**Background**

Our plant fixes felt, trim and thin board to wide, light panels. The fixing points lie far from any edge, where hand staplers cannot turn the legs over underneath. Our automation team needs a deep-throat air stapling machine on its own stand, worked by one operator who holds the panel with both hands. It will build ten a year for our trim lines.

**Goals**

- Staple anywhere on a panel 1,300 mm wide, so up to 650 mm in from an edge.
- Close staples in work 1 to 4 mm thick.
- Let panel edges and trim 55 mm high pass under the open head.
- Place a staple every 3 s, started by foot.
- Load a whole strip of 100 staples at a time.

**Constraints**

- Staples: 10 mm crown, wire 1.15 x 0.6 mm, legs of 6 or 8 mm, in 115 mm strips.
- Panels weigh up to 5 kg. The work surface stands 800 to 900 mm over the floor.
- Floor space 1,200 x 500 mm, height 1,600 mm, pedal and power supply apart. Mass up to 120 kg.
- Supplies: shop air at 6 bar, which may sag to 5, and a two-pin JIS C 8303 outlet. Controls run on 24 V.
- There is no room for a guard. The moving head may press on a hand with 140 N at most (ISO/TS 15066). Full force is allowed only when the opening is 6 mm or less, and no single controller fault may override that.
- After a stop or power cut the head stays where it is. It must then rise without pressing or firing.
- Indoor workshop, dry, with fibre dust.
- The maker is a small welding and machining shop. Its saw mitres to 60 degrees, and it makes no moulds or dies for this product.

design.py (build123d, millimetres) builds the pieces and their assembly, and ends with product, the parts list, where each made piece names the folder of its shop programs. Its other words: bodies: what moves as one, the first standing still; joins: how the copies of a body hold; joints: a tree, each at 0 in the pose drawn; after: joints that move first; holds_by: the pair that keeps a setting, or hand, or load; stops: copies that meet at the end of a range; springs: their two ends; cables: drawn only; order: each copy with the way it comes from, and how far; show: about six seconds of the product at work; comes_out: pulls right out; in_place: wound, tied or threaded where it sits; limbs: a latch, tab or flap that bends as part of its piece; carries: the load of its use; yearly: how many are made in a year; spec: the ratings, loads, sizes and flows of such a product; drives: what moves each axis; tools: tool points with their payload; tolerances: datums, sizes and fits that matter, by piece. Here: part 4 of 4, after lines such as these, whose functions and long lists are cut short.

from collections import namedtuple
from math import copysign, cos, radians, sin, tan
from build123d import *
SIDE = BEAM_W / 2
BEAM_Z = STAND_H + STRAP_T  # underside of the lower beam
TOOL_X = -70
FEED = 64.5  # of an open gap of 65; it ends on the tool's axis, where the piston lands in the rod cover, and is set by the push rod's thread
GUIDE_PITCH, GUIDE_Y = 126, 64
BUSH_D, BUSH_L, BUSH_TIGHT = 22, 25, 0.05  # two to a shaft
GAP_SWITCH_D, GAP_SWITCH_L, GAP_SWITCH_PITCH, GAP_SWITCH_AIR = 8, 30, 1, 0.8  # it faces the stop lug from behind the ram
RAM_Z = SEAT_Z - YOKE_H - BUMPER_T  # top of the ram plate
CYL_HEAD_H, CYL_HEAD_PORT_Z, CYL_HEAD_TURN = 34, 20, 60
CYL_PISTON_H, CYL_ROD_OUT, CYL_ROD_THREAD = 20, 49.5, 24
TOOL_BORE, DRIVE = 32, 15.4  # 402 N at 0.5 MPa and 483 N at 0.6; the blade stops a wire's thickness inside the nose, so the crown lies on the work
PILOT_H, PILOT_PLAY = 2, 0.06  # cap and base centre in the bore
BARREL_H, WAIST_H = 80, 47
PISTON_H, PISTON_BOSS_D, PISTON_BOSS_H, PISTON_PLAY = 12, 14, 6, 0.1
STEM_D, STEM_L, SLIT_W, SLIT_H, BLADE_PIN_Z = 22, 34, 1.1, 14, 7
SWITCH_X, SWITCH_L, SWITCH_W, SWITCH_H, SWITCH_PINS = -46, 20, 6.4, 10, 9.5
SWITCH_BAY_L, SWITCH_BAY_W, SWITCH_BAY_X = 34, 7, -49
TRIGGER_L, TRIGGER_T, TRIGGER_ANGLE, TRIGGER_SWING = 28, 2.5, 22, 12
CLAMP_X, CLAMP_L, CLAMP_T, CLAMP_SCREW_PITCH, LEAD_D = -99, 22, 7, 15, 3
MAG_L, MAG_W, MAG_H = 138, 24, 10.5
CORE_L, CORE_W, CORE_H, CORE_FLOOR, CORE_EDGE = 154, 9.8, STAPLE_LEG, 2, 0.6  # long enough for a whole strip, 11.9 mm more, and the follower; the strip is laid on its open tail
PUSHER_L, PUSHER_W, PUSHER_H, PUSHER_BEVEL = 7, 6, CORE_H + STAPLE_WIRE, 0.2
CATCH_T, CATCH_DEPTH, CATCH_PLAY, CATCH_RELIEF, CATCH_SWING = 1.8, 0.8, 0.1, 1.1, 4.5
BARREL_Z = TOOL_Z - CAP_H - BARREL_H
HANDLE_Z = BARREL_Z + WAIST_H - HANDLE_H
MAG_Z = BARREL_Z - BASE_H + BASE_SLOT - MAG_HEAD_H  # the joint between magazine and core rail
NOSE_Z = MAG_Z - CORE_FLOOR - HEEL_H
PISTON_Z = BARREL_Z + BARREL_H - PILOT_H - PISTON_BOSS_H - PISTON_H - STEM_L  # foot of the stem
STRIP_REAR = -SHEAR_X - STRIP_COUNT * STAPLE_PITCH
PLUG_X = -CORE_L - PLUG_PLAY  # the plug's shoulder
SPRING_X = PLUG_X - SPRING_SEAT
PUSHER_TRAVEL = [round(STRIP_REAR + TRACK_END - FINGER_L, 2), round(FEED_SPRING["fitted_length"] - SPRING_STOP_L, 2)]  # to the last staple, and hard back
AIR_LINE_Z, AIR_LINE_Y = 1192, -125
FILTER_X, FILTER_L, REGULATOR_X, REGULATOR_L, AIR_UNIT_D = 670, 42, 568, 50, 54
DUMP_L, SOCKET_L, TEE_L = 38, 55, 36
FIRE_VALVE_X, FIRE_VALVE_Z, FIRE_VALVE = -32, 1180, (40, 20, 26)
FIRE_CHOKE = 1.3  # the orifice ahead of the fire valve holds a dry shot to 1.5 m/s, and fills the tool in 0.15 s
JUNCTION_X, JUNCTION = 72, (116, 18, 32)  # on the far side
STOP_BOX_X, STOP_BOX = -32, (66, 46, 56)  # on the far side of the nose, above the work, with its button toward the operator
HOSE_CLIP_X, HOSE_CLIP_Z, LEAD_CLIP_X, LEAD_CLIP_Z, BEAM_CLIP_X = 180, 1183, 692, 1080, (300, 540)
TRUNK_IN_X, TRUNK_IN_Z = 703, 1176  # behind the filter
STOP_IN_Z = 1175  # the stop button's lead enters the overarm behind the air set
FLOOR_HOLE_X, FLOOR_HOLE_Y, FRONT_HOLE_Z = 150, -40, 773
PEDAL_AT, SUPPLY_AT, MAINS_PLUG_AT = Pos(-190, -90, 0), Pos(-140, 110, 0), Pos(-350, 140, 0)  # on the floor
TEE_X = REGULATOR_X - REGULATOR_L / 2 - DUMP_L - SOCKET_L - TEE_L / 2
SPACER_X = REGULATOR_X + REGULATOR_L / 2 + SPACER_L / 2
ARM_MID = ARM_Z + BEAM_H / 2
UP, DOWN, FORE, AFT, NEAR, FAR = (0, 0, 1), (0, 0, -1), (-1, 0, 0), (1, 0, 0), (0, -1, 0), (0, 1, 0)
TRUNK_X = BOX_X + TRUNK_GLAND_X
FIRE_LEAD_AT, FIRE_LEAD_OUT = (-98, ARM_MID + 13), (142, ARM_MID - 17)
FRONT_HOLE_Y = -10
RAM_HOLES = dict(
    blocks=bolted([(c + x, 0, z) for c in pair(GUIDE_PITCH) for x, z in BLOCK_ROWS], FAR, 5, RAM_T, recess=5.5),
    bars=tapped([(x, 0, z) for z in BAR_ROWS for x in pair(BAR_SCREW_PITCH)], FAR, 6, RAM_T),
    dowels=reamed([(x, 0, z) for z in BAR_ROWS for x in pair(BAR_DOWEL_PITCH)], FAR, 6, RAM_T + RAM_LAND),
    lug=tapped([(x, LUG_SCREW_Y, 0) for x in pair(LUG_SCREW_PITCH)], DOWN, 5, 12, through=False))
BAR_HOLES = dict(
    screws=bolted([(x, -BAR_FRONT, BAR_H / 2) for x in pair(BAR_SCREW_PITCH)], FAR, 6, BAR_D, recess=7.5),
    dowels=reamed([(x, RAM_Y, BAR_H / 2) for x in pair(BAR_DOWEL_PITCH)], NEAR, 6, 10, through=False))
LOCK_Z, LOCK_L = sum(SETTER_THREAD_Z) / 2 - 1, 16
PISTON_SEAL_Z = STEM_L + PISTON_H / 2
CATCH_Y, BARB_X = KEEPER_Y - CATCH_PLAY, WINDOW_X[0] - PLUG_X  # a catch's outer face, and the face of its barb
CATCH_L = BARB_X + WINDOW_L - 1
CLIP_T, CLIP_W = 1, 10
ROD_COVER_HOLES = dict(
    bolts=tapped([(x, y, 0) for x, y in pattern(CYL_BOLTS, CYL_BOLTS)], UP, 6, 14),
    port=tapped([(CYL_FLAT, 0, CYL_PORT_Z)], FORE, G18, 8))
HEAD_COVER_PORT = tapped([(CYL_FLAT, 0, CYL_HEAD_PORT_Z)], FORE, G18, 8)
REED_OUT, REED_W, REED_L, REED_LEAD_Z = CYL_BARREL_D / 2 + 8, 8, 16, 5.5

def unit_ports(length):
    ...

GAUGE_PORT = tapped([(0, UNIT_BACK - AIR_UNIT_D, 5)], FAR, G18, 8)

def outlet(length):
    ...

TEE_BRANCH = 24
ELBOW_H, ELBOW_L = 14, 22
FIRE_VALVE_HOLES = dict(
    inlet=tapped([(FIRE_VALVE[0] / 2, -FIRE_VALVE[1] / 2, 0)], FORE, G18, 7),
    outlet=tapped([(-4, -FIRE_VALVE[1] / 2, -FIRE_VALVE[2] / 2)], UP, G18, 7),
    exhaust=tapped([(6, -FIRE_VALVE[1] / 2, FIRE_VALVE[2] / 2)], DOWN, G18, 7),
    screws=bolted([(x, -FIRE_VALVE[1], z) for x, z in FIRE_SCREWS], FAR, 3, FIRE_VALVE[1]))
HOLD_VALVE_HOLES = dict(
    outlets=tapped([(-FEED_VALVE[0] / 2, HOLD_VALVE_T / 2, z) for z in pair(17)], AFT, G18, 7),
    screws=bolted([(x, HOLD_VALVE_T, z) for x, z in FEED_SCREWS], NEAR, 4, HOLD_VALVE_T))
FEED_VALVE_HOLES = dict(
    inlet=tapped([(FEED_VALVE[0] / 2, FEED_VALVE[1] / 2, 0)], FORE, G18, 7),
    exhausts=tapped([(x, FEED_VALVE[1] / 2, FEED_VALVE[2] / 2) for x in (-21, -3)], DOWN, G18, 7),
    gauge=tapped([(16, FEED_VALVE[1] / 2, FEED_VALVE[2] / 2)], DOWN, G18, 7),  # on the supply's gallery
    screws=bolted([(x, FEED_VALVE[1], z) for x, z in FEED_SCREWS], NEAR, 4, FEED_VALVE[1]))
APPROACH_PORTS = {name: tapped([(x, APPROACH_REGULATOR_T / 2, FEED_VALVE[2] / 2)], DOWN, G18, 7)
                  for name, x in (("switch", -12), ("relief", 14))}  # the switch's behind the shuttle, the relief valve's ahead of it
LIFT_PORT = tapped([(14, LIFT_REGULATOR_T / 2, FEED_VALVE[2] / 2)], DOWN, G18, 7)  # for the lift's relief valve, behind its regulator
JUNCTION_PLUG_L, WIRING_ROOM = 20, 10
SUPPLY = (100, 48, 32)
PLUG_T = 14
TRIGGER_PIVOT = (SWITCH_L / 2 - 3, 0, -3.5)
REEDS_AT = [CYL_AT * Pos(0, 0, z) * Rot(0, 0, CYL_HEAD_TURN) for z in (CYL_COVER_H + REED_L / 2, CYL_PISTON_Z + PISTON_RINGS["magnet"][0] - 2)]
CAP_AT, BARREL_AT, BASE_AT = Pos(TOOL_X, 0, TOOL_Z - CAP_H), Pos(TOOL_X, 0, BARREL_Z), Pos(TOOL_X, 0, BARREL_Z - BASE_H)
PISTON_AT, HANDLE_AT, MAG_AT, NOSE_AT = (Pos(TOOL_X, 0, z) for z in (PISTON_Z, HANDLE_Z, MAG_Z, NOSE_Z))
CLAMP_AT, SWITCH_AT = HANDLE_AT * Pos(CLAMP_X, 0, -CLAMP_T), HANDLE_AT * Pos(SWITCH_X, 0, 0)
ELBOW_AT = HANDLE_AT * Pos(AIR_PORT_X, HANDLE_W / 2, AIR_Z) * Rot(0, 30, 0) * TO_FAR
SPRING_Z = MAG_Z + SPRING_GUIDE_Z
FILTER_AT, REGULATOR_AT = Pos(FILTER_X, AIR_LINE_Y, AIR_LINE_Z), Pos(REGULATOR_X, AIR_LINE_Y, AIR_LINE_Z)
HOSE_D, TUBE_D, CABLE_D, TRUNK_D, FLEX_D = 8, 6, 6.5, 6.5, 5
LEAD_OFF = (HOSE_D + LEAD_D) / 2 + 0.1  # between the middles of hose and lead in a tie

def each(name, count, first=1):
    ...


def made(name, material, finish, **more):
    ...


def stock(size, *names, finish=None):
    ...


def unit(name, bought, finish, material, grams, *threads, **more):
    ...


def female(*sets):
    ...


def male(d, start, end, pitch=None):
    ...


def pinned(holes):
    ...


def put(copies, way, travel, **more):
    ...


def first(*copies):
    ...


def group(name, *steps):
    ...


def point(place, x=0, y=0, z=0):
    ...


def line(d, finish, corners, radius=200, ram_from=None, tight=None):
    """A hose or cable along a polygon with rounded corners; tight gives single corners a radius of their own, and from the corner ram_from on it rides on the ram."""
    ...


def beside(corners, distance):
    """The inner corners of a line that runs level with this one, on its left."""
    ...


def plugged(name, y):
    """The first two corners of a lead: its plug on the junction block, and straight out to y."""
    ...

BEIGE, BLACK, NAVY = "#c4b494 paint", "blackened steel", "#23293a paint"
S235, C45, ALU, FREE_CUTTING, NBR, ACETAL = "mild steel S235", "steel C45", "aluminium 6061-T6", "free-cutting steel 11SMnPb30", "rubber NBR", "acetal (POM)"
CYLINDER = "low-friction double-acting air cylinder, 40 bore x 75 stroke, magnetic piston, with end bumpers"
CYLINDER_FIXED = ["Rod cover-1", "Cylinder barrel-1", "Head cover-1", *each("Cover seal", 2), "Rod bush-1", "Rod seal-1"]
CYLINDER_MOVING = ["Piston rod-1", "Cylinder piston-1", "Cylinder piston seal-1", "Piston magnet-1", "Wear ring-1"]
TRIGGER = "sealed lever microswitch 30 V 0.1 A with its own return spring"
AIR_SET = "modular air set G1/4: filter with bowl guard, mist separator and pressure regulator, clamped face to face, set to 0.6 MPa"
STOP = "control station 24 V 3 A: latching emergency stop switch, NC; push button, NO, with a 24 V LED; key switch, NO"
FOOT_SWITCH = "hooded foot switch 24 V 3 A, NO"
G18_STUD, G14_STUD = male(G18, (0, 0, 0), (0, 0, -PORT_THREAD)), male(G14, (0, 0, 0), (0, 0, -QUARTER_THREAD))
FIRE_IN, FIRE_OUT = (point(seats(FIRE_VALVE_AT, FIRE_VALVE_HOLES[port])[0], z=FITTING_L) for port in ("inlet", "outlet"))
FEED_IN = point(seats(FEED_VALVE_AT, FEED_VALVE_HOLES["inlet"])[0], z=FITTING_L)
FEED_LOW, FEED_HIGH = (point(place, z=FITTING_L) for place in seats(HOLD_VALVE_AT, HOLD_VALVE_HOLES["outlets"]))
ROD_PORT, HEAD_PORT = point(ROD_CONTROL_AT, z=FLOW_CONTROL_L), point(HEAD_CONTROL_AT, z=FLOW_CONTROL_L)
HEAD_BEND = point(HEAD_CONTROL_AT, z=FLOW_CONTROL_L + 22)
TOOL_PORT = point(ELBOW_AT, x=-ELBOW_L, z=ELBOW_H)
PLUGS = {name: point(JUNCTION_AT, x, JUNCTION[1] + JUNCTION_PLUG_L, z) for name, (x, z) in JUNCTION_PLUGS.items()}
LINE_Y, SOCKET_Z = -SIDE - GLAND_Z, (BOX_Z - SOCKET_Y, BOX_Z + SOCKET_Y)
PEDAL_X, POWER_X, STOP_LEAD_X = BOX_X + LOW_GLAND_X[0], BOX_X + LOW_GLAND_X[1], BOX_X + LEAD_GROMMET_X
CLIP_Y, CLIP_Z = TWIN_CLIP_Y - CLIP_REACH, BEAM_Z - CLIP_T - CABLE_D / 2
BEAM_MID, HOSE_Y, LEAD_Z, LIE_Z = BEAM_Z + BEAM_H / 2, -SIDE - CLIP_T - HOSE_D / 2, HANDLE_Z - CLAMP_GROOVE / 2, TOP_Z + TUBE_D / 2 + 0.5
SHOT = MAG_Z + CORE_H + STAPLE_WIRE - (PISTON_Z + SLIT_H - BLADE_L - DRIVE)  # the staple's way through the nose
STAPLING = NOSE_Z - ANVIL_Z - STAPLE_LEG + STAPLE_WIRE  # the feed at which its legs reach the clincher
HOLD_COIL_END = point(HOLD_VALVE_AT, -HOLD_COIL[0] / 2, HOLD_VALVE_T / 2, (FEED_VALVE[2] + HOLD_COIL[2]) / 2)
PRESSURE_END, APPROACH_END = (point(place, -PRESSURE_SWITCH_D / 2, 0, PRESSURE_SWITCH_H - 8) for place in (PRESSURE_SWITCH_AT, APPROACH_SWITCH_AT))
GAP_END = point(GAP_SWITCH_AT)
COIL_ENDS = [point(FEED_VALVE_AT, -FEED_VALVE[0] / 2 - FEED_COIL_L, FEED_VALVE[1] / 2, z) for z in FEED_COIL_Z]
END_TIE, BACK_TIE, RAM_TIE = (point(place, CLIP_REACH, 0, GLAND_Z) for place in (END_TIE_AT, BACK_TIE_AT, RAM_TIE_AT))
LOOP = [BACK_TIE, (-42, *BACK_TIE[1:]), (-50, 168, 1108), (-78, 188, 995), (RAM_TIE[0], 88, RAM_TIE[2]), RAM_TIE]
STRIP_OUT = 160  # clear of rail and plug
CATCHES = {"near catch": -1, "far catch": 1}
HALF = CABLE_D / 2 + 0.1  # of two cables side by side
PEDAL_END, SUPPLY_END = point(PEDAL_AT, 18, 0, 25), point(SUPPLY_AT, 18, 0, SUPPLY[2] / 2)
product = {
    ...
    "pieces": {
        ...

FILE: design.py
        **made("Knee plate", S235, BEIGE),

        **stock("ISO4017 M10x55", "Frame bolt"), **stock("ISO7040 M10", "Frame nut"), **stock("ISO4032 M12", "Leveller nut"),
        **stock("ISO4017 M6x16", "Anvil bolt"), **stock("ISO4762 M4x12", "Gap bracket screw"), **stock("ISO4035 M8x1", "Gap switch nut"),
        **stock("ISO10642 M4x12", "Anvil screw", "Bracket screw"), **stock("ISO4762 M3x10", "Clamp screw"), **stock("ISO7380 M3x12", "Nose screw"),
        **stock("ISO4762 M3x25", "Fire valve screw", "Magazine screw"), **stock("ISO10642 M4x16", "Clincher screw"), **stock("ISO4762 M3x16", "Cap screw", "Base screw"),
        **stock("ISO4762 M4x22", "Junction screw"),
        **stock("ISO4762 M4x80", "Feed valve screw"), **stock("ISO4762 M4x45", "Stop box screw"), **stock("ISO4762 M4x55", "Air set screw", finish=BLACK),
        **stock("ISO4762 M5x16", "Block screw", "Lug screw", finish=BLACK),
        **stock("ISO4762 M6x16", "Shaft screw"), **stock("ISO4762 M6x25", "Cylinder screw"), **stock("ISO4762 M6x45", "Bar screw"),
        **stock("ISO4762 M8x20", "Tool screw"), **stock("ISO4762 M8x35", "Yoke screw"),
        **stock("ISO7380 M3x5", "Cover screw", finish=BLACK), **stock("ISO7380 M3x6", "Board screw", finish=BLACK),
        **stock("ISO7380 M3x8", "Core screw", finish=BLACK), **stock("ISO4762 M3x8", "Tail screw", "Filler screw", finish=BLACK),
        **stock("ISO7380 M4x6", "Tray screw", "Clip screw"), **stock("ISO7380 M4x8", "Tie screw", finish=BLACK), **stock("ISO4026 M4x5", "Set screw"),
        **stock("ISO4035 M12x1.25", "Rod nut"), **stock("ISO4035 M12x1.5", "Gland nut"), **stock("GLAND M12", "Gland", finish="black plastic"),
        **stock("STANDOFF M3x12", "Standoff"), **stock("CLINCH M3", "Cover nut"),
        **stock("ISO2338 6x16", "Yoke dowel"), **stock("ISO2338 6x20", "Bar dowel"), **stock("ISO2338 4x10", "Tool dowel"),
        **stock("ISO2338 3x20", "Blade pin"), **stock("ISO2338 3x10", "Nose dowel", "Magazine dowel"),
        **stock("ISO2338 2x8", "Core dowel"), **stock("ISO2338 2.5x24", "Switch pin"), **stock("ORING 42x1.5", "Lower seal"),
        **stock("ORING 43x1.5", "Upper seal"), **stock("ORING 28x2", "Piston seal"), **stock("ORING 7.5x1.5", "Plug seal"),

        **unit("Leveller", "bolt-down levelling foot M12 x 58, 90 across", "zinc steel", "steel", 430, male(12, (0, 0, 22), (0, 0, 80))),
        **unit("Depth lock", "set screw M4 x 16 with a brass tip", BLACK, "steel", 1.2, male(4, (0, 0, 0), (0, 0, -LOCK_L))),
        **unit("Anvil washer", "hardened clamping washer for M6, DIN 6340, 17 x 3", BLACK, "steel", 4.6),
        **unit("Rod cover", CYLINDER, "aluminium", "aluminium", 230, female(*ROD_COVER_HOLES.values())),
        **unit("Cylinder barrel", CYLINDER, "chrome", "aluminium", 86),
        **unit("Head cover", CYLINDER, "aluminium", "aluminium", 140, female(HEAD_COVER_PORT)), **unit("Cover seal", CYLINDER, "black rubber", NBR, 0.3),
        **unit("Rod bush", CYLINDER, "bronze", "bronze", 11), **unit("Rod seal", CYLINDER, "black rubber", NBR, 0.4),
        **unit("Piston rod", CYLINDER, "chrome", "steel", 255, male(12, (0, 0, 0), (0, 0, CYL_ROD_THREAD), 1.25)),
        **unit("Cylinder piston", CYLINDER, "aluminium", "aluminium", 53),
        **unit("Cylinder piston seal", CYLINDER, "black rubber", NBR, 1), **unit("Piston magnet", CYLINDER, "dark grey plastic", "ferrite", 7),
        **unit("Wear ring", CYLINDER, "white plastic", ACETAL, 1),
        **unit("Reed switch", "reed switch 24 V 40 mA", "#24506a plastic", "plastic", 3),
        **unit("Gap switch", "inductive proximity switch M8 x 1, flush, 1.5 mm, PNP, normally open, 24 V 200 mA", "chrome", "brass", 10,
               male(GAP_SWITCH_D, (0, 0, 0), (0, 0, -GAP_SWITCH_L), GAP_SWITCH_PITCH)),
        **unit("Switch band", "band clamp for a reed switch", "steel", "stainless steel 304", 4, flexible=True),
        **unit("Flow control", "meter-out flow control, taper thread R1/8, 6 mm push-in", "black plastic", "brass", 25, G18_STUD),
        **unit("Filter", AIR_SET, "#262a33 paint", "aluminium", 220, female(*unit_ports(FILTER_L))),
        **unit("Regulator", AIR_SET, "#262a33 paint", "aluminium", 300, female(*unit_ports(REGULATOR_L), GAUGE_PORT)),
        **unit("Gauge", "pressure gauge 1 MPa, taper thread R1/8", "#585c64 paint", "steel", 30, G18_STUD),
        **unit("Mist separator", AIR_SET, "#3a3f48 paint", "aluminium", 130),
        **unit("Pressure switch", "pressure switch 24 V 50 mA, closed from 0.45 MPa up, taper thread R1/8", "#3a3f48 paint", "brass", 45, G18_STUD),
        **unit("Inlet plug", "quick coupling plug, taper thread R1/4", "chrome", "steel", 65, G14_STUD),
        **unit("Dump valve", "lockable 3/2 hand slide valve, taper thread R1/4", "#3a2426 paint", "aluminium", 45, G14_STUD, female(outlet(DUMP_L))),
        **unit("Outlet nipple", "extension nipple 55 long, taper thread R1/4", "chrome", "brass", 70, G14_STUD, female(outlet(SOCKET_L))),
        **unit("Tee", "push-in run tee, taper thread R1/4, 8 mm", "black plastic", "plastic", 25, G14_STUD),
        **unit("Hose fitting", "push-in fitting, taper thread R1/8, 8 mm", "black plastic", "brass", 14, G18_STUD),
        **unit("Choke fitting", f"push-in fitting with a fixed orifice of {FIRE_CHOKE} mm, taper thread R1/8, 8 mm", "black plastic", "brass", 16, G18_STUD),
        **unit("Tube fitting", "push-in fitting, taper thread R1/8, 6 mm", "black plastic", "brass", 10, G18_STUD),
        **unit("Elbow", "push-in elbow, taper thread R1/8, 8 mm", "black plastic", "brass", 16, G18_STUD),
        **unit("Silencer", "silencer G1/8", "#33302c plastic", "plastic", 4, G18_STUD),
        **unit("Fire valve", "3/2 solenoid valve G1/8, normally closed, 24 V 2 W", "#22262e paint", "aluminium", 110,
               female(*[FIRE_VALVE_HOLES[p] for p in ("inlet", "outlet", "exhaust")])),
        **unit("Feed valve", "block of three 3/2 solenoid valves G1/8, all normally closed, three coils 24 V 2 W, each with its own M8 lead", "#22262e paint", "aluminium", 190,
               female(*[FEED_VALVE_HOLES[p] for p in ("inlet", "exhausts", "gauge")])),
        **unit("Holding valve", "solenoid check valve plate G1/8, shut without power, coil 24 V 2 W", "aluminium", "aluminium", 120,
               female(HOLD_VALVE_HOLES["outlets"])),
        **unit("Lift regulator", "sandwich pressure regulator with a 0.6 mm inlet choke, a return check past both and a G1/8 port, locked at 0.165 MPa",
               "aluminium", "aluminium", 80, female(LIFT_PORT)),
        **unit("Lift relief valve", "relief valve, opens at 0.175 MPa and passes 20 l/min at 0.19, taper thread R1/8", "brass", "brass", 28, G18_STUD),
        **unit("Approach regulator", "sandwich low-pressure regulator with a 0.6 mm inlet choke, a return check, a shuttle valve and two G1/8 ports, locked at 0.03 MPa",
               "aluminium", "aluminium", 130, female(*APPROACH_PORTS.values())),
        **unit("Relief valve", "relief valve, opens at 0.045 MPa and passes 20 l/min at 0.05, taper thread R1/8", "brass", "brass", 28, G18_STUD),
        **unit("Approach switch", "pressure switch 24 V 0.5 A, normally closed, opens at 0.04 MPa, bears 1 MPa, taper thread R1/8", "#3a3f48 paint", "brass", 45, G18_STUD),
        **unit("Junction block", "passive junction block 24 V 2 A without LEDs: twelve 3-pole M8 sockets, eleven plugs and a cap, on a 14-core cable",
               "black plastic", "plastic", 130),
        **unit("Stop box", STOP, "yellow plastic", "plastic", 110), **unit("Stop button", STOP, "red plastic", "plastic", 25),
        **unit("Raise button", STOP, "#2a5fb0 plastic", "plastic", 10), **unit("Set-up switch", STOP, "chrome", "zinc", 20),
        **unit("Trigger switch", TRIGGER, "black plastic", "plastic", 2), **unit("Trigger", TRIGGER, "black plastic", "plastic", 0.7),
        **unit("Pedal hood", FOOT_SWITCH, "#d8a020 paint", "aluminium", 1100), **unit("Treadle", FOOT_SWITCH, "black plastic", "plastic", 300),
        **unit("Power supply", "class II desktop power supply 24 V 1 A", "black plastic", "plastic", 160),
        **unit("Mains plug", "moulded two-pin mains plug 125 V 7 A on its lead", "black plastic", "plastic", 20),
        **unit("Staple", "staple 1008J", "zinc steel", "steel", 0.14, prop=True),
        **unit("Staple strip", "strip of 100 staples 1008J", "zinc steel", "steel", 13.9, prop=True),
        **unit("Grommet", "grommet for a 14 mm hole", "black rubber", "rubber", 1),
        **unit("Twin grommet", "grommet for a 20 mm hole in a 6 mm wall", "black rubber", "rubber", 2),
        **unit("Lead grommet", "grommet for a 7 mm hole", "black rubber", "rubber", 0.3),
        **unit("Stop grommet", "grommet for a 9 mm hole in a 4 mm wall", "black rubber", "rubber", 0.5),
        **unit("Box grommet", "strain relief bushing for a 5 mm cable in a 9 mm hole", "black rubber", "rubber", 0.6),
        **unit("Cord grip", "strain relief bushing for two 6.5 mm cables in a 20 mm hole", "black rubber", "rubber", 3),
        **unit("Trunk bushing", "strain relief bushing for a 6.5 mm cable in a 12.5 mm hole", "black rubber", "rubber", 1),
        **unit("Cable tie", "cable tie 4.8 mm on a stand-off foot", "white plastic", "PA6", 1.5),
        **unit("Trunk tie", "cable tie 4.8 mm on a stand-off foot, cut short", "black plastic", "PA6", 1.3),
        **unit("Hose tie", "cable tie 4.8 mm on a stand-off foot", "black plastic", "PA6", 1.4),
        **unit("Yoke tie", "cable tie 4.8 mm on a stand-off foot, cut short", "black plastic", "PA6", 1.3),
        **unit("Hose clip", "P-clip 8 mm", "black plastic", "PA6", 1), **unit("Lead clip", "P-clip 5 mm", "black plastic", "PA6", 1),
        **unit("Twin clip", "P-clip for two 6.5 mm cables", "black plastic", "PA6", 1),
    },
    "bodies": {
        "frame": ["Lower beam-1"],
        "ram": [*CYLINDER_MOVING, "Push rod-1", "Rod nut-1", "Ram plate-1", *each("Guide block", 2), *each("Bush", 4), *each("Up bumper", 2),
                *each("Block screw", 8), "Stop lug-1", *each("Lug screw", 2),
                *each("Bar dowel", 4), "Drive bar-1", "Tool bar-1", *each("Bar screw", 4), "Tool screw-1", "Tool dowel-1", "Tool cap-1", *each("Cap screw", 4),
                "Cap gasket-1", "Tool barrel-1",
                "Lower seal-1", "Upper seal-1", "Tool base-1", *each("Base screw", 4), "Depth sleeve-1", "Depth lock-1", "Piston buffer-1", "Return spring-1",
                "Handle-1", *each("Set screw", 2), "Hose tie-1", "Tie screw-1",
                "Plug seal-1", "Eye plug-1", "Stay-1", "Elbow-1",
                "Trigger switch-1", *each("Switch pin", 2), "Lead clamp-1", *each("Clamp screw", 2), "Magazine-1", "Core rail-1", *each("Core dowel", 2),
                *each("Core screw", 2), *each("Tail screw", 2), *each("Magazine screw", 2), "Magazine dowel-1", "Nose-1", *each("Nose dowel", 2),
                *each("Nose screw", 2), "Base filler-1", *each("Filler screw", 2)],
        "driver": ["Tool piston-1", "Piston seal-1", "Driver blade-1", "Blade pin-1"],
        "follower": ["Magazine plug-1", "Spring guide-1", "Spring stop-1", "Feed spring-1"],
        "pusher": ["Pusher-1"],
        "strip": ["Staple strip-1"],
        "staple": ["Staple-1"],
        "trigger": ["Trigger-1"],
    },
    "joins": [
        # MAG fillet and butt welds; those of the sleeves are dressed flush
        *[[f"Leg-{k}", f"{end}-{k}", "weld"] for k in (1, 2, 3, 4) for end in ("Leg cap", "Foot pad")],
        *[[f"{rail}-{k}", f"Leg-{k + far}", "weld"] for rail in ("Top rail", "Low rail") for k in (1, 2) for far in (0, 2)],
        *[[f"Cross rail-{k}", f"Leg-{leg}", "weld"] for k, legs in ((1, (1, 2)), (2, (1, 2)), (3, (3, 4)), (4, (3, 4))) for leg in legs],
        *[[f"Rail sleeve-{k}", f"Top rail-{2 - k % 2}", "weld"] for k in (1, 2, 3, 4)],
        *[[f"{a}-1", f"{b}-1", "weld"] for a,
          b in (("Lower beam", "Column"), ("Beam cap", "Lower beam"), ("Strap", "Lower beam"), ("Overarm", "Column"), ("Nose plate", "Overarm"),
                ("Top plate", "Overarm"),
                                                    ("Nose plate", "Top plate"), ("Corner plate", "Overarm"), ("Corner plate", "Top plate"),
                                                    ("Corner plate", "Back plate"), ("Back plate", "Column"),
                                                    ("Haunch", "Column"), ("Haunch", "Overarm"), ("Head pad", "Overarm"), ("Anvil pad", "Lower beam"))],
        ["Strap-2", "Column-1", "weld"],
        ["Knee plate-1", "Column-1", "weld"],  # on all four edges, through the column's open foot
        *[[gusset, other, "weld"] for gusset in each("Gusset", 2) for other in ("Haunch-1", "Overarm-1", "Column-1")],
        *[[f"Bush-{k}", f"Guide block-{2 - k % 2}", "press"] for k in (1, 2, 3, 4)],
        *[[pin, seat, "press"] for pins, seat in (([*each("Yoke dowel", 2), *each("Guide shaft", 2)], "Yoke-1"), (each("Bar dowel", 4), "Ram plate-1"), (["Tool dowel-1"], "Tool cap-1"),
                                                  (["Blade pin-1"], "Tool piston-1"), ([*each("Core dowel", 2), *each("Nose dowel", 2)], "Magazine-1"),
                                                  (["Magazine dowel-1"], "Tool base-1"), (each("Switch pin", 2), "Handle-1"),
                                                  ([*each("Standoff", 4), *each("Cover nut", 4), "Trunk bushing-1", "Box grommet-1"], "Box tray-1"),
                                                  (["Cord grip-1"], "Beam cap-1")) for pin in pins],
        *[[f"Switch band-{k}", other, "clamp"] for k in (1, 2) for other in ("Cylinder barrel-1", f"Reed switch-{k}")],
        ["Spring stop-1", "Spring guide-1", "glue"], ["Piston buffer-1", "Depth sleeve-1", "glue"],
    ],
    "joints": [
        {"name": "feed", "type": "slide", "on": "frame", "moves": "ram", "at": [TOOL_X, GUIDE_Y, RAM_Z - BUSH_L], "axis": list(DOWN), "range": [0, FEED]},
        {"name": "drive", "type": "slide", "on": "ram", "moves": "driver", "at": [TOOL_X, 0, PISTON_Z + PISTON_SEAL_Z], "axis": list(DOWN),
         "range": [0, DRIVE]},
        # To load: pinch the plug's two catches, draw the follower out, lay a strip on the rail's tail, and push the follower home until it snaps
        {"name": "follower", "type": "slide", "on": "ram", "moves": "follower", "at": [TOOL_X + PLUG_X, 0, SPRING_Z], "axis": list(FORE), "range": [0, 2 * STRIP_OUT],
         "comes_out": True, "after": {name: CATCH_SWING for name in CATCHES}, "holds_by": ["Magazine plug-1", "Magazine-1"]},
        {"name": "pusher", "type": "slide", "on": "follower", "moves": "pusher", "at": [TOOL_X + STRIP_REAR, 0, SPRING_Z], "axis": list(FORE), "range": PUSHER_TRAVEL,
         "after": {"strip": STRIP_OUT, "follower": 0}},
        {"name": "strip", "type": "slide", "on": "ram", "moves": "strip", "at": [TOOL_X + STRIP_REAR, 0, MAG_Z + CORE_H], "axis": list(FORE), "range": [0, STRIP_OUT],
         "comes_out": True, "after": {"follower": 2 * STRIP_OUT}, "holds_by": ["Pusher-1", "Staple strip-1"]},
        # The blade shears this staple off its glued strip and drives it; it then stays in the work while the head rises
        {"name": "staple", "type": "slide", "on": "ram", "moves": "staple", "at": [TOOL_X, 0, MAG_Z], "axis": list(DOWN), "range": [0, SHOT + STAPLING],
         "comes_out": True,
         "holds_by": ["Staple strip-1", "Staple-1"]},
        {"name": "trigger", "type": "hinge", "on": "ram", "moves": "trigger", "at": list(point(SWITCH_AT, *TRIGGER_PIVOT)), "axis": list(FAR),
         "range": [0, TRIGGER_SWING], "holds_by": "hand"},
    ],

    "limbs": [{"name": name, "of": "Magazine plug-1", "box": [[CATCH_RELIEF, min(side * PUSHER_W, side * MAG_W), -1], [CATCH_L + 1, max(side * PUSHER_W, side * MAG_W), MAG_H]],
               "at": list(point(MAG_AT, PLUG_X + CATCH_RELIEF, side * (CATCH_Y - CATCH_T / 2), PUSHER_H / 2)), "axis": [0, 0, -side], "range": [0, CATCH_SWING]}
              for name, side in CATCHES.items()],
    "stops": [
        {"joint": "feed", "at": 0, "between": ["Up bumper-1", "Yoke-1"]},
        {"joint": "feed", "at": FEED, "between": ["Cylinder piston-1", "Rod cover-1"]},
        {"joint": "drive", "at": 0, "between": ["Tool piston-1", "Tool cap-1"]},
        {"joint": "drive", "at": DRIVE, "between": ["Tool piston-1", "Piston buffer-1"]},
        {"joint": "pusher", "at": PUSHER_TRAVEL[0], "between": ["Pusher-1", "Core rail-1"]},
        {"joint": "pusher", "at": PUSHER_TRAVEL[1], "between": ["Pusher-1", "Spring stop-1"]},
    ],
    "springs": [
        {"copy": "Return spring-1", "from": ["ram", [TOOL_X, 0, BARREL_Z + PILOT_H]], "to": ["driver", [TOOL_X, 0, PISTON_Z + STEM_L]]},
        {"copy": "Feed spring-1", "from": ["follower", [TOOL_X + SPRING_X, 0, SPRING_Z]], "to": ["pusher", [TOOL_X + STRIP_REAR - PUSHER_L, 0, SPRING_Z]]},
    ],
    # Rated at 0.45 MPa, under which the pressure switch stops the machine; peak at the regulator's 0.6. The driver's force is net of its spring's 44 N
    #   and its seal's 15 N; a clinch takes about 290 N, which leaves 4% in hand at the least and 46% as set. The holding valve is the feed's brake.
    # The feed's rating is its clamping push. It comes down at about 100 mm/s with 38 N of air and its own 68 N, against about 75 N of friction
    #   and exhaust, and lifts about as fast with 174 N less its weight: 106 N either way, under the 140 N that ISO/TS 15066 allows on a hand.
    #   Should the approach regulator pass, the approach switch vents the line at 118 N; should that fail too, the relief valve holds it to 131 N.
    #   Should the lift regulator pass, its choke and relief valve hold the rising head to 133 N.
    "drives": [
        {"joint": "feed", "by": ["Cylinder barrel-1", "Piston rod-1"], "rated": 565, "peak": 754, "speed": 100, "brake": True},
        {"joint": "drive", "by": ["Tool barrel-1", "Tool piston-1"], "rated": 303, "peak": 423, "speed": 1500, "brake": False},
    ],
    "tools": [{"on": "Nose-1", "at": [TOOL_X, 0, NOSE_Z], "payload_kg": 2}],
    # Air, 0.6 MPa: inlet plug, filter, mist separator, regulator, dump valve, tee. The pressure switch sits last, on the feed valve's supply gallery.
    #   tee, 8 mm hose, choke, fire valve, 8 mm hose, handle, top of the tool's piston; it vents through the fire valve's silencer
    #   tee, 8 mm hose, lift valve, 0.6 mm choke, lift regulator (0.165 MPa), relief valve (0.175), holding valve, 6 mm tube, flow control, underside of the feed piston
    #   tee, 8 mm hose, lower valve, 0.6 mm choke (19 l/min at most), approach regulator (0.03 MPa), relief valve (0.045), shuttle, approach switch (0.04),
    #     6 mm tube, flow control, top of the feed piston
    #   tee, 8 mm hose, clamp valve, the shuttle's other side, the same switch and tube
    # A stroke: the pedal opens lower and holding valves, and the head comes down softly. At a gap of 4.5 mm (5.5 under the toe), too low for a finger,
    #   the gap switch feeds the clamp and fire coils; the controller works them in turn if the lower reed switch agrees, the shot for 0.3 s. Letting go lifts the head.
    # Raise: after a stop, a power cut or a lock-out the blue button flashes and the pedal is dead. Held, the button works the lift coil alone;
    #   the pedal comes alive once the upper reed switch is closed and the pedal has been let go. So the head leaves a hand or a jam without pressing or firing.
    # Set-up: with the key turned, the pedal brings the head down softly and nothing more, and it stays there until it is raised; the trigger, with the pedal held,
    #   clamps and fires once.
    # 24 V, 1 A: mains plug, power supply, socket J1, fuse F1, socket J3, stop button (NC, latching), and back to J3. All else hangs behind the button.
    #   A stop or a power cut lets all five valves fall back: driver and feed vent, the clamp lets go, and the holding valve keeps the head from falling.
    # The trunk's 14 cores run from socket J4 to the junction block: RUN as its common plus, 0 V, and one core for pin 4 of each socket. Each coil lies between
    #   pins 4 and 3 of its own socket, and is switched on the plus side, from its own rail, on the board:
    #   +24V: lift coil, 83 mA: transistor Q1 with diode D2, socket LIFT. The blue button's LED, 10 mA, has Q11 and socket J3
    #   RUN, 0.35 A, through the pedal's contact at J2, hold to run: holding valve's coil, the brake, 83 mA: Q3 and D4, socket HOLD
    #   SOFT, 0.09 A, from RUN through the approach switch (socket SOFT, pins 1 and 4): lower coil, 83 mA: Q2 and D3, socket LOWER
    #   GAP, 0.18 A, from RUN through the gap switch (socket GAP, pins 1, 3 and 4): clamp coil, 83 mA: Q4 and D5, socket CLAMP; fire coil, 83 mA: Q5 and D6, socket FIRE
    #   So a shorted transistor, a stuck reed or a hung controller can neither clamp nor fire on an open gap, nor keep the lower valve open on too much pressure.
    #   The controller reads all three rails. It locks out if GAP or the lower reed is on with the head up, if the pedal does not open between strokes,
    #   if SOFT drops before the clamp is worked, or if it fails to drop under the clamp, which proves the approach switch at every stroke.
    # 5 V, 20 mA: regulator U1 on the board, for the controller U2 and the pull-ups of six contacts, each of which closes to 0 V:
    #   by the trunk, on pins 4 and 3: reed switches, sockets DOWN and UP; pressure switch, socket AIR; trigger, socket TRIGGER
    #   by J3 and the control station's six-core lead: raise button and key switch
    # Hoses stand in this list with the cables, and the plugs on the leads in the box are not drawn
    "cables": [
        line(HOSE_D, "black rubber", [(TEE_X - TEE_L / 2, AIR_LINE_Y, AIR_LINE_Z), (375, AIR_LINE_Y, AIR_LINE_Z), (315, -100, 1150), (215, HOSE_Y, HOSE_CLIP_Z),
                                      (HOSE_CLIP_X - 25, HOSE_Y, HOSE_CLIP_Z), (100, -100, 1190),
                                      (35, *FIRE_IN[1:]), FIRE_IN]),
        line(HOSE_D, "black rubber", [FIRE_OUT, (*FIRE_OUT[:2], 1124), (END_TIE[0], 25, END_TIE[2]), (END_TIE[0], *BACK_TIE[1:]), *LOOP[1:-1],
                                      (RAM_TIE[0], 50, RAM_TIE[2]), point(ELBOW_AT, -ELBOW_L - 32, 0, ELBOW_H), TOOL_PORT],
             radius=45, ram_from=6.7, tight={k: 25 for k in (3, 4, 7, 8)}),
        line(HOSE_D, "black rubber", [(TEE_X, AIR_LINE_Y + TEE_BRANCH, AIR_LINE_Z), (TEE_X, FEED_IN[1] + 2, AIR_LINE_Z), (FEED_IN[0] + 30, *FEED_IN[1:]),
                                      FEED_IN], radius=26),
        line(TUBE_D, "black rubber", [FEED_HIGH, (225, *FEED_HIGH[1:]), (182, 102, LIE_Z + 6), (105, 20, LIE_Z + 4), (60, *ROD_PORT[1:]), ROD_PORT]),
        line(TUBE_D, "black rubber", [FEED_LOW, (180, *FEED_LOW[1:]), (130, 101, LIE_Z + 3), (55, HEAD_BEND[1], LIE_Z + 3), (*HEAD_BEND[:2], LIE_Z + 3),
                                      HEAD_BEND, HEAD_PORT], radius=40),
        line(TRUNK_D, "black rubber", [(TRUNK_X, LINE_Y, SOCKET_Z[1]), (TRUNK_X, LINE_Y, 1140), (TRUNK_IN_X, LINE_Y, TRUNK_IN_Z), (TRUNK_IN_X, -55, TRUNK_IN_Z),
                                       (620, 0, ARM_MID + 12),
                                       (380, 20, ARM_MID + 12), (JUNCTION_X, 30, ARM_MID), (JUNCTION_X, SIDE + WIRING_ROOM, ARM_MID)], radius=19.5),
        line(LEAD_D, "black rubber", [(-118, -103, FIRE_VALVE_Z + 8), (-118, -103, FIRE_LEAD_AT[1]), (FIRE_LEAD_AT[0], -103, FIRE_LEAD_AT[1]),
                                      (FIRE_LEAD_AT[0], 35, FIRE_LEAD_AT[1]), (FIRE_LEAD_OUT[0], 62, FIRE_LEAD_AT[1]), (FIRE_LEAD_OUT[0], 62, FIRE_LEAD_OUT[1]),
                                      (FIRE_LEAD_OUT[0], 140, FIRE_LEAD_OUT[1]), *plugged("FIRE", 140)[::-1]], radius=10),
        *[line(LEAD_D, "black rubber", [*plugged(name, y), (160, y, PLUGS[name][2]), (215, *end[1:]), end], radius=14)
          for name, y, end in zip(("LIFT", "LOWER", "CLAMP"), (161, 154, 147), COIL_ENDS)],
        line(LEAD_D, "black rubber", [*plugged("AIR", 154), (160, 154, 1215), (250, *PRESSURE_END[1:]), PRESSURE_END], radius=18),
        line(LEAD_D, "black rubber", [*plugged("SOFT", 147), (160, 145, 1215), (250, *APPROACH_END[1:]), APPROACH_END], radius=14),
        line(LEAD_D, "black rubber", [*plugged("HOLD", 140), (160, 136, 1215), (255, 115, 1220), (285, *HOLD_COIL_END[1:]), HOLD_COIL_END], radius=12),
        *[line(LEAD_D, "black rubber", [*plugged(name, 145), (PLUGS[name][0], 140, over), (PLUGS[name][0] - 50, 130, over + 10),
                                        *[point(reed, x, y, REED_LEAD_Z) for x, y in ((60, -14), (45, 0), (REED_OUT, 0))]], radius=30)
          for name, reed, over in zip(("DOWN", "UP"), REEDS_AT, (1228, 1236))],
        line(LEAD_D, "black rubber", [*plugged("GAP", 148), (PLUGS["GAP"][0], 148, 1110), (GAP_END[0], 132, GAP_END[2]), GAP_END], radius=18),
        line(LEAD_D, "black rubber", [*plugged("TRIGGER", 140), (PLUGS["TRIGGER"][0], 136, 1148), (22, BACK_TIE[1] - LEAD_OFF, 1140),
                                      (6, BACK_TIE[1] - LEAD_OFF, BACK_TIE[2]), *beside(LOOP, LEAD_OFF), (RAM_TIE[0] + LEAD_OFF, 60, RAM_TIE[2]), (-184, 44, 1010),
                                      (-190, 44, LEAD_Z), (-190, 0, LEAD_Z), (TOOL_X + CLAMP_X - CLAMP_L / 2, 0, LEAD_Z), (TOOL_X + SWITCH_BAY_X - 14, 0, LEAD_Z),
                                      (TOOL_X + SWITCH_X - SWITCH_L / 2, 0, HANDLE_Z + 2)], radius=10, ram_from=7.7, tight={5: 30, 6: 42, 7: 42, 8: 20, 10: 30, 11: 30}),
        line(FLEX_D, "black rubber", [(STOP_BOX_X, SIDE + WIRING_ROOM, ARM_MID), (STOP_BOX_X, 55, ARM_MID), (30, 60, STOP_IN_Z), (500, 0, STOP_IN_Z),
                                      (SPACER_X, -45, STOP_IN_Z), (SPACER_X, -SIDE - 17, STOP_IN_Z), (SPACER_X + 6, -SIDE - 17, 1124),
                                      (LEAD_CLIP_X, -SIDE - CLIP_T - FLEX_D / 2, 1102), (LEAD_CLIP_X, -SIDE - CLIP_T - FLEX_D / 2, 1040),
                                      (660, -100, 990), (STOP_LEAD_X, LINE_Y, 955), (STOP_LEAD_X, LINE_Y, SOCKET_Z[1])], tight={1: 20, 5: 15.5, 7: 20}),
        line(CABLE_D, "black rubber", [(POWER_X, LINE_Y, SOCKET_Z[0]), (POWER_X, LINE_Y, BEAM_Z + 4.5), (640, LINE_Y, BEAM_Z + 4.5),
                                       (580, CLIP_Y - CABLE_D, CLIP_Z), (260, CLIP_Y - CABLE_D, CLIP_Z), (215, -75, 722),
                                       (FLOOR_HOLE_X + HALF, FLOOR_HOLE_Y, 722), (FLOOR_HOLE_X + HALF, FLOOR_HOLE_Y, BEAM_MID + 2),
                                       (125, -8, BEAM_MID + 10), (80, -8, BEAM_MID), (40, FRONT_HOLE_Y + HALF, FRONT_HOLE_Z), (-45, FRONT_HOLE_Y + HALF, FRONT_HOLE_Z),
                                       (-116, -4, 712), (-116, -4, 585), (-46, -2, 440), (-18, 40, 250), (-40, SUPPLY_END[1], SUPPLY_END[2]), SUPPLY_END],
             tight={k: 21 for k in range(1, 10)}),
        line(CABLE_D, "black rubber", [(PEDAL_X, LINE_Y, SOCKET_Z[0]), (PEDAL_X, LINE_Y, 812), (640, -100, 800), (622, CLIP_Y - 9, CLIP_Z + 5),
                                       (580, CLIP_Y, CLIP_Z), (260, CLIP_Y, CLIP_Z), (215, -64, 708),
                                       (FLOOR_HOLE_X - HALF, FLOOR_HOLE_Y, 708), (FLOOR_HOLE_X - HALF, FLOOR_HOLE_Y, BEAM_MID + 2), (80, -25, BEAM_MID),
                                       (40, FRONT_HOLE_Y - HALF, FRONT_HOLE_Z),
                                       (-45, FRONT_HOLE_Y - HALF, FRONT_HOLE_Z), (-112, -14, 705), (-112, -14, 590), (-35, -14, 440), (-5, -40, 250),
                                       (-40, PEDAL_END[1], PEDAL_END[2]), PEDAL_END], tight={k: 21 for k in (1, 4, 7, 8)}),
        line(FLEX_D, "black rubber", [point(SUPPLY_AT, x, 0, SUPPLY[2] / 2)
                                        for x in (-SUPPLY[0] - 18, -SUPPLY[0] - 40)] + [point(MAINS_PLUG_AT, x, 0, PLUG_T / 2) for x in (22, 0)]),
    ],
    # Screws and pins of slide, stapler and anvil are set with threadlocker; bushes and O-rings are greased.
    # The guide blocks are tightened on their shafts, the push rod is locked with the lowered nose on a 0.5 feeler, and the anvil is set last, under the nose's channel.
    # The depth sleeve is turned until the crown lies on a trial piece, and locked. Both springs go in longer than drawn
    "order": [
        first("Leg-1"), put("Cross rail-1", FAR, 60), put("Cross rail-2", FAR, 60), put("Leg-2", FAR, 60),
        put(["Top rail-1", "Top rail-2", "Low rail-1", "Low rail-2"], AFT, 60),
        put(["Leg-3", "Leg-4"], AFT, 60), put(["Cross rail-3", "Cross rail-4"], AFT, 60), put(each("Leg cap", 4), UP, 20), put(each("Foot pad", 4), DOWN, 20),
        put(each("Rail sleeve", 4), UP, 50),
        group("C-frame", first("Column-1"), put("Knee plate-1", DOWN, 70), put("Lower beam-1", FORE, 60), put("Overarm-1", UP, 60), put("Haunch-1", FORE, 60),
              put("Gusset-1", NEAR, 30), put("Gusset-2", FAR, 30), put("Nose plate-1", UP, 40),
              put("Top plate-1", UP, 30), put("Back plate-1", AFT, 30), put("Corner plate-1", (0.64, 0, 0.77), 30), put("Beam cap-1", FORE, 20),
              put(each("Strap", 2), DOWN, 20), put("Head pad-1", DOWN, 20),
              put("Anvil pad-1", UP, 20)),
        put("@C-frame", UP, 60), put(each("Frame bolt", 4), UP, 60), put(each("Frame nut", 4), DOWN, 20),
        *[step for k in (1, 2, 3, 4) for step in (group(f"foot {k}", first(f"Leveller-{k}"), put(f"Leveller nut-{k}", UP, 60)), put(f"@foot {k}", DOWN, 60))],
        put(["Grommet-1", "Grommet-2", "Lead grommet-1", "Stop grommet-1"], NEAR, 15), put(["Grommet-3", "Grommet-4", "Lead grommet-2", "Stop grommet-2"], FAR, 15),
        put("Twin grommet-1", DOWN, 15), put("Cord grip-1", FORE, 15),
        group("anvil", first("Anvil block-1"), put("Clincher-1", UP, 20), put(each("Clincher screw", 2), UP, 20), put("Anvil base-1", DOWN, 20),
              put(each("Anvil screw", 4), DOWN, 20)),
        put("@anvil", UP, 30), put(each("Anvil washer", 4), UP, 10), put(each("Anvil bolt", 4), UP, 20),
        group("cylinder", first(*CYLINDER_FIXED, *CYLINDER_MOVING), put("Rod nut-1", DOWN, 40), put("Push rod-1", DOWN, 30)),
        put("@cylinder", UP, 150), put(each("Cylinder screw", 4), DOWN, 190), put("Flow control-1", AFT, 20),
        put("Flow control-2", point(Rot(0, 0, CYL_HEAD_TURN), 1), 20),
        put(each("Reed switch", 2), point(Rot(0, 0, CYL_HEAD_TURN), 1), 20),
        {"put": each("Switch band", 2), "in_place": "wound"},  # each is opened, laid round the barrel and shut by its buckle
        group("yoke", first("Yoke-1"), put(each("Yoke dowel", 2), UP, 20), put(each("Guide shaft", 2), DOWN, 40), put(each("Shaft screw", 2), UP, 30)),
        put("@yoke", DOWN, 30), put(each("Yoke screw", 4), DOWN, 50),
        group("ram", first("Ram plate-1"), put(each("Bar dowel", 4), NEAR, 30), put(each("Guide block", 2), FAR, 20), put(each("Block screw", 8), NEAR, 30),
              put(each("Bush", 2), UP, 60), put(each("Bush", 2, 3), UP, 40),
              put("Stop lug-1", UP, 20), put(each("Lug screw", 2), UP, 30), put(each("Up bumper", 2), UP, 10)),
        put("@ram", DOWN, 130), put("Drive bar-1", NEAR, 60), put(each("Bar screw", 2), NEAR, 60),
        put("Gap bracket-1", FAR, 20), put(each("Gap bracket screw", 2), FAR, 20), put("Gap switch-1", FAR, 30), put("Gap switch nut-1", FAR, 25),
        group("driver", first("Tool piston-1"), put("Piston seal-1", UP, 20), put("Driver blade-1", DOWN, 30), put("Blade pin-1", FORE, 30)),
        group("eye", first("Eye plug-1"), put("Plug seal-1", AFT, 15)),
        group("base", first("Tool base-1"), put("Magazine dowel-1", DOWN, 15), put("Depth sleeve-1", UP, 20), put("Depth lock-1", FAR, 20),
              put("Piston buffer-1", UP, 10), put("Return spring-1", UP, 20)),
        group("handle", first("Handle-1"), put("@eye", FORE, 20), put("Elbow-1", FAR, 20), put(["Trigger switch-1", "Trigger-1"], DOWN, 20),
              put(each("Switch pin", 2), FAR, 30), put("Lead clamp-1", DOWN, 15),
              put(each("Clamp screw", 2), DOWN, 20)),
        group("magazine", first("Magazine-1"), put(each("Core dowel", 2), DOWN, 15), put("Core rail-1", DOWN, 20), put(each("Core screw", 2), DOWN, 15),
              put(each("Tail screw", 2), DOWN, 15), put(each("Nose dowel", 2), AFT, 15)),
        group("stapler", first("Tool barrel-1"), put("Upper seal-1", DOWN, 50), put("Lower seal-1", DOWN, 35), put("@handle", DOWN, 60),
              put("Set screw-1", FAR, 15), put("Cap gasket-1", UP, 10),
              put("Tool cap-1", UP, 20), put(each("Cap screw", 4), UP, 30), put("@driver", DOWN, 90), put("@base", DOWN, 80),
              put(each("Base screw", 4), DOWN, 30),
              put("@magazine", DOWN, 20), put(each("Magazine screw", 2), DOWN, 30), put("Nose-1", AFT, 30), put(each("Nose screw", 2), AFT, 20),
              put("Base filler-1", AFT, 60), put(each("Filler screw", 2), DOWN, 30),
              put("Stay-1", UP, 80), put("Set screw-2", FORE, 15),
              put("Tool dowel-1", UP, 15), put("Tool bar-1", UP, 25), put("Tool screw-1", UP, 30)),
        put("@stapler", NEAR, 80), put(each("Bar screw", 2, 3), NEAR, 60),
        put("Staple-1", FORE, STRIP_OUT), put("Staple strip-1", FORE, STRIP_OUT),
        group("follower", first("Spring guide-1"), put("Pusher-1", FORE, 50), put("Feed spring-1", FORE, 45), put("Spring stop-1", FORE, 45),
              put("Magazine plug-1", FORE, 15)),
        put("@follower", FORE, CORE_L),
        put("Air bracket-1", NEAR, 20), put(each("Bracket screw", 4), NEAR, 20),
        group("air set", first("Filter-1", "Mist separator-1", "Regulator-1"), put("Inlet plug-1", AFT, 20),
              put("Gauge-1", NEAR, 20), put("Dump valve-1", FORE, 20),
              put("Outlet nipple-1", FORE, 20), put("Tee-1", FORE, 20)),
        put("@air set", NEAR, 30), put(each("Air set screw", 4), NEAR, 70),
        group("fire valve", first("Fire valve-1"), put("Choke fitting-1", AFT, 15), put("Hose fitting-2", DOWN, 15), put("Silencer-1", UP, 15)),
        put("@fire valve", NEAR, 30), put(each("Fire valve screw", 2), NEAR, 40),
        group("holding valve", first("Holding valve-1"), put(each("Tube fitting", 2), FORE, 15)), put("@holding valve", FAR, 30),
        group("lift regulator", first("Lift regulator-1"), put("Lift relief valve-1", UP, 15)), put("@lift regulator", FAR, 30),
        group("approach", first("Approach regulator-1"), put(["Approach switch-1", "Relief valve-1"], UP, 15)), put("@approach", FAR, 30),
        group("feed valve", first("Feed valve-1"), put("Hose fitting-1", AFT, 15), put(each("Silencer", 2, 2), UP, 15), put("Pressure switch-1", UP, 15)),
        put("@feed valve", FAR, 30), put(each("Feed valve screw", 2), FAR, 90),
        put("Junction block-1", FAR, 30), put(each("Junction screw", 2), FAR, 30), put(["Stop box-1", "Stop button-1", "Raise button-1", "Set-up switch-1"], FAR, 30),
        put(each("Stop box screw", 2), FAR, 60),
        group("tray", first("Box tray-1"), put(each("Standoff", 4), FAR, 20), put(each("Cover nut", 2), AFT, 4), put(each("Cover nut", 2, 3), FORE, 4),
              put(each("Gland", 2), DOWN, 20), put(each("Gland nut", 2), UP, 12), put(["Box grommet-1", "Trunk bushing-1"], UP, 10)),
        put("@tray", NEAR, 30), put(each("Tray screw", 4), NEAR, 60), put("Board-1", NEAR, 60), put(each("Board screw", 4), NEAR, 50),
        put("Box cover-1", NEAR, 60),
        put(each("Cover screw", 2), FORE, 15), put(each("Cover screw", 2, 3), AFT, 15),
        put(["Hose clip-1", "Lead clip-1", "Cable tie-1", "Trunk tie-1"], NEAR, 15), put(each("Clip screw", 4), NEAR, 15), put(each("Twin clip", 2), DOWN, 15),
        put(each("Clip screw", 2, 5), DOWN, 15),
        *[put(copy, way, 15) for k, (tie, way) in enumerate((("Hose tie-1", FORE), ("Yoke tie-1", AFT), ("Yoke tie-2", FAR)), 1) for copy in (tie, f"Tie screw-{k}")],
        put(["Pedal hood-1", "Treadle-1"], FORE, 50), put(["Power supply-1", "Mains plug-1"], UP, 50),
    ],
    "show": [{"move": {"feed": STAPLING}, "seconds": 1.8}, {"move": {"drive": DRIVE - SHOT}, "seconds": 0.4},
             {"move": {"drive": DRIVE, "staple": SHOT}, "seconds": 0.8}, {"move": {"drive": 0}, "seconds": 0.8},
             {"move": {"feed": 0, "staple": SHOT + STAPLING}, "seconds": 1.8}],
    "tolerances": {"Ram plate": pinned(RAM_HOLES["dowels"]), "Drive bar": pinned(BAR_HOLES["dowels"]), "Tool bar": pinned(BAR_HOLES["dowels"])},
    "carries": [{"on": ["Clincher-1"], "newtons": 820}],
    "spec": {
        "grams": 103000,  # the sum of the drawn sections and units
        "volts": 24, "watts": 9,
        "flows": [
            {"of": "air", "bar": 6, "in": list(point(FILTER_AT, FILTER_L / 2 + 60)), "out": [TEE_X - TEE_L / 2 + 4, AIR_LINE_Y, AIR_LINE_Z], "bore": 5},
            {"of": "air", "bar": 6, "in": list(point(ELBOW_AT, 4 - ELBOW_L, 0, ELBOW_H)),
             "out": list(point(BARREL_AT, (TOOL_BORE + PISTON_BOSS_D) / 4, 0, BARREL_H - PILOT_H - PISTON_BOSS_H / 2)), "bore": 3},
        ],
    },
}
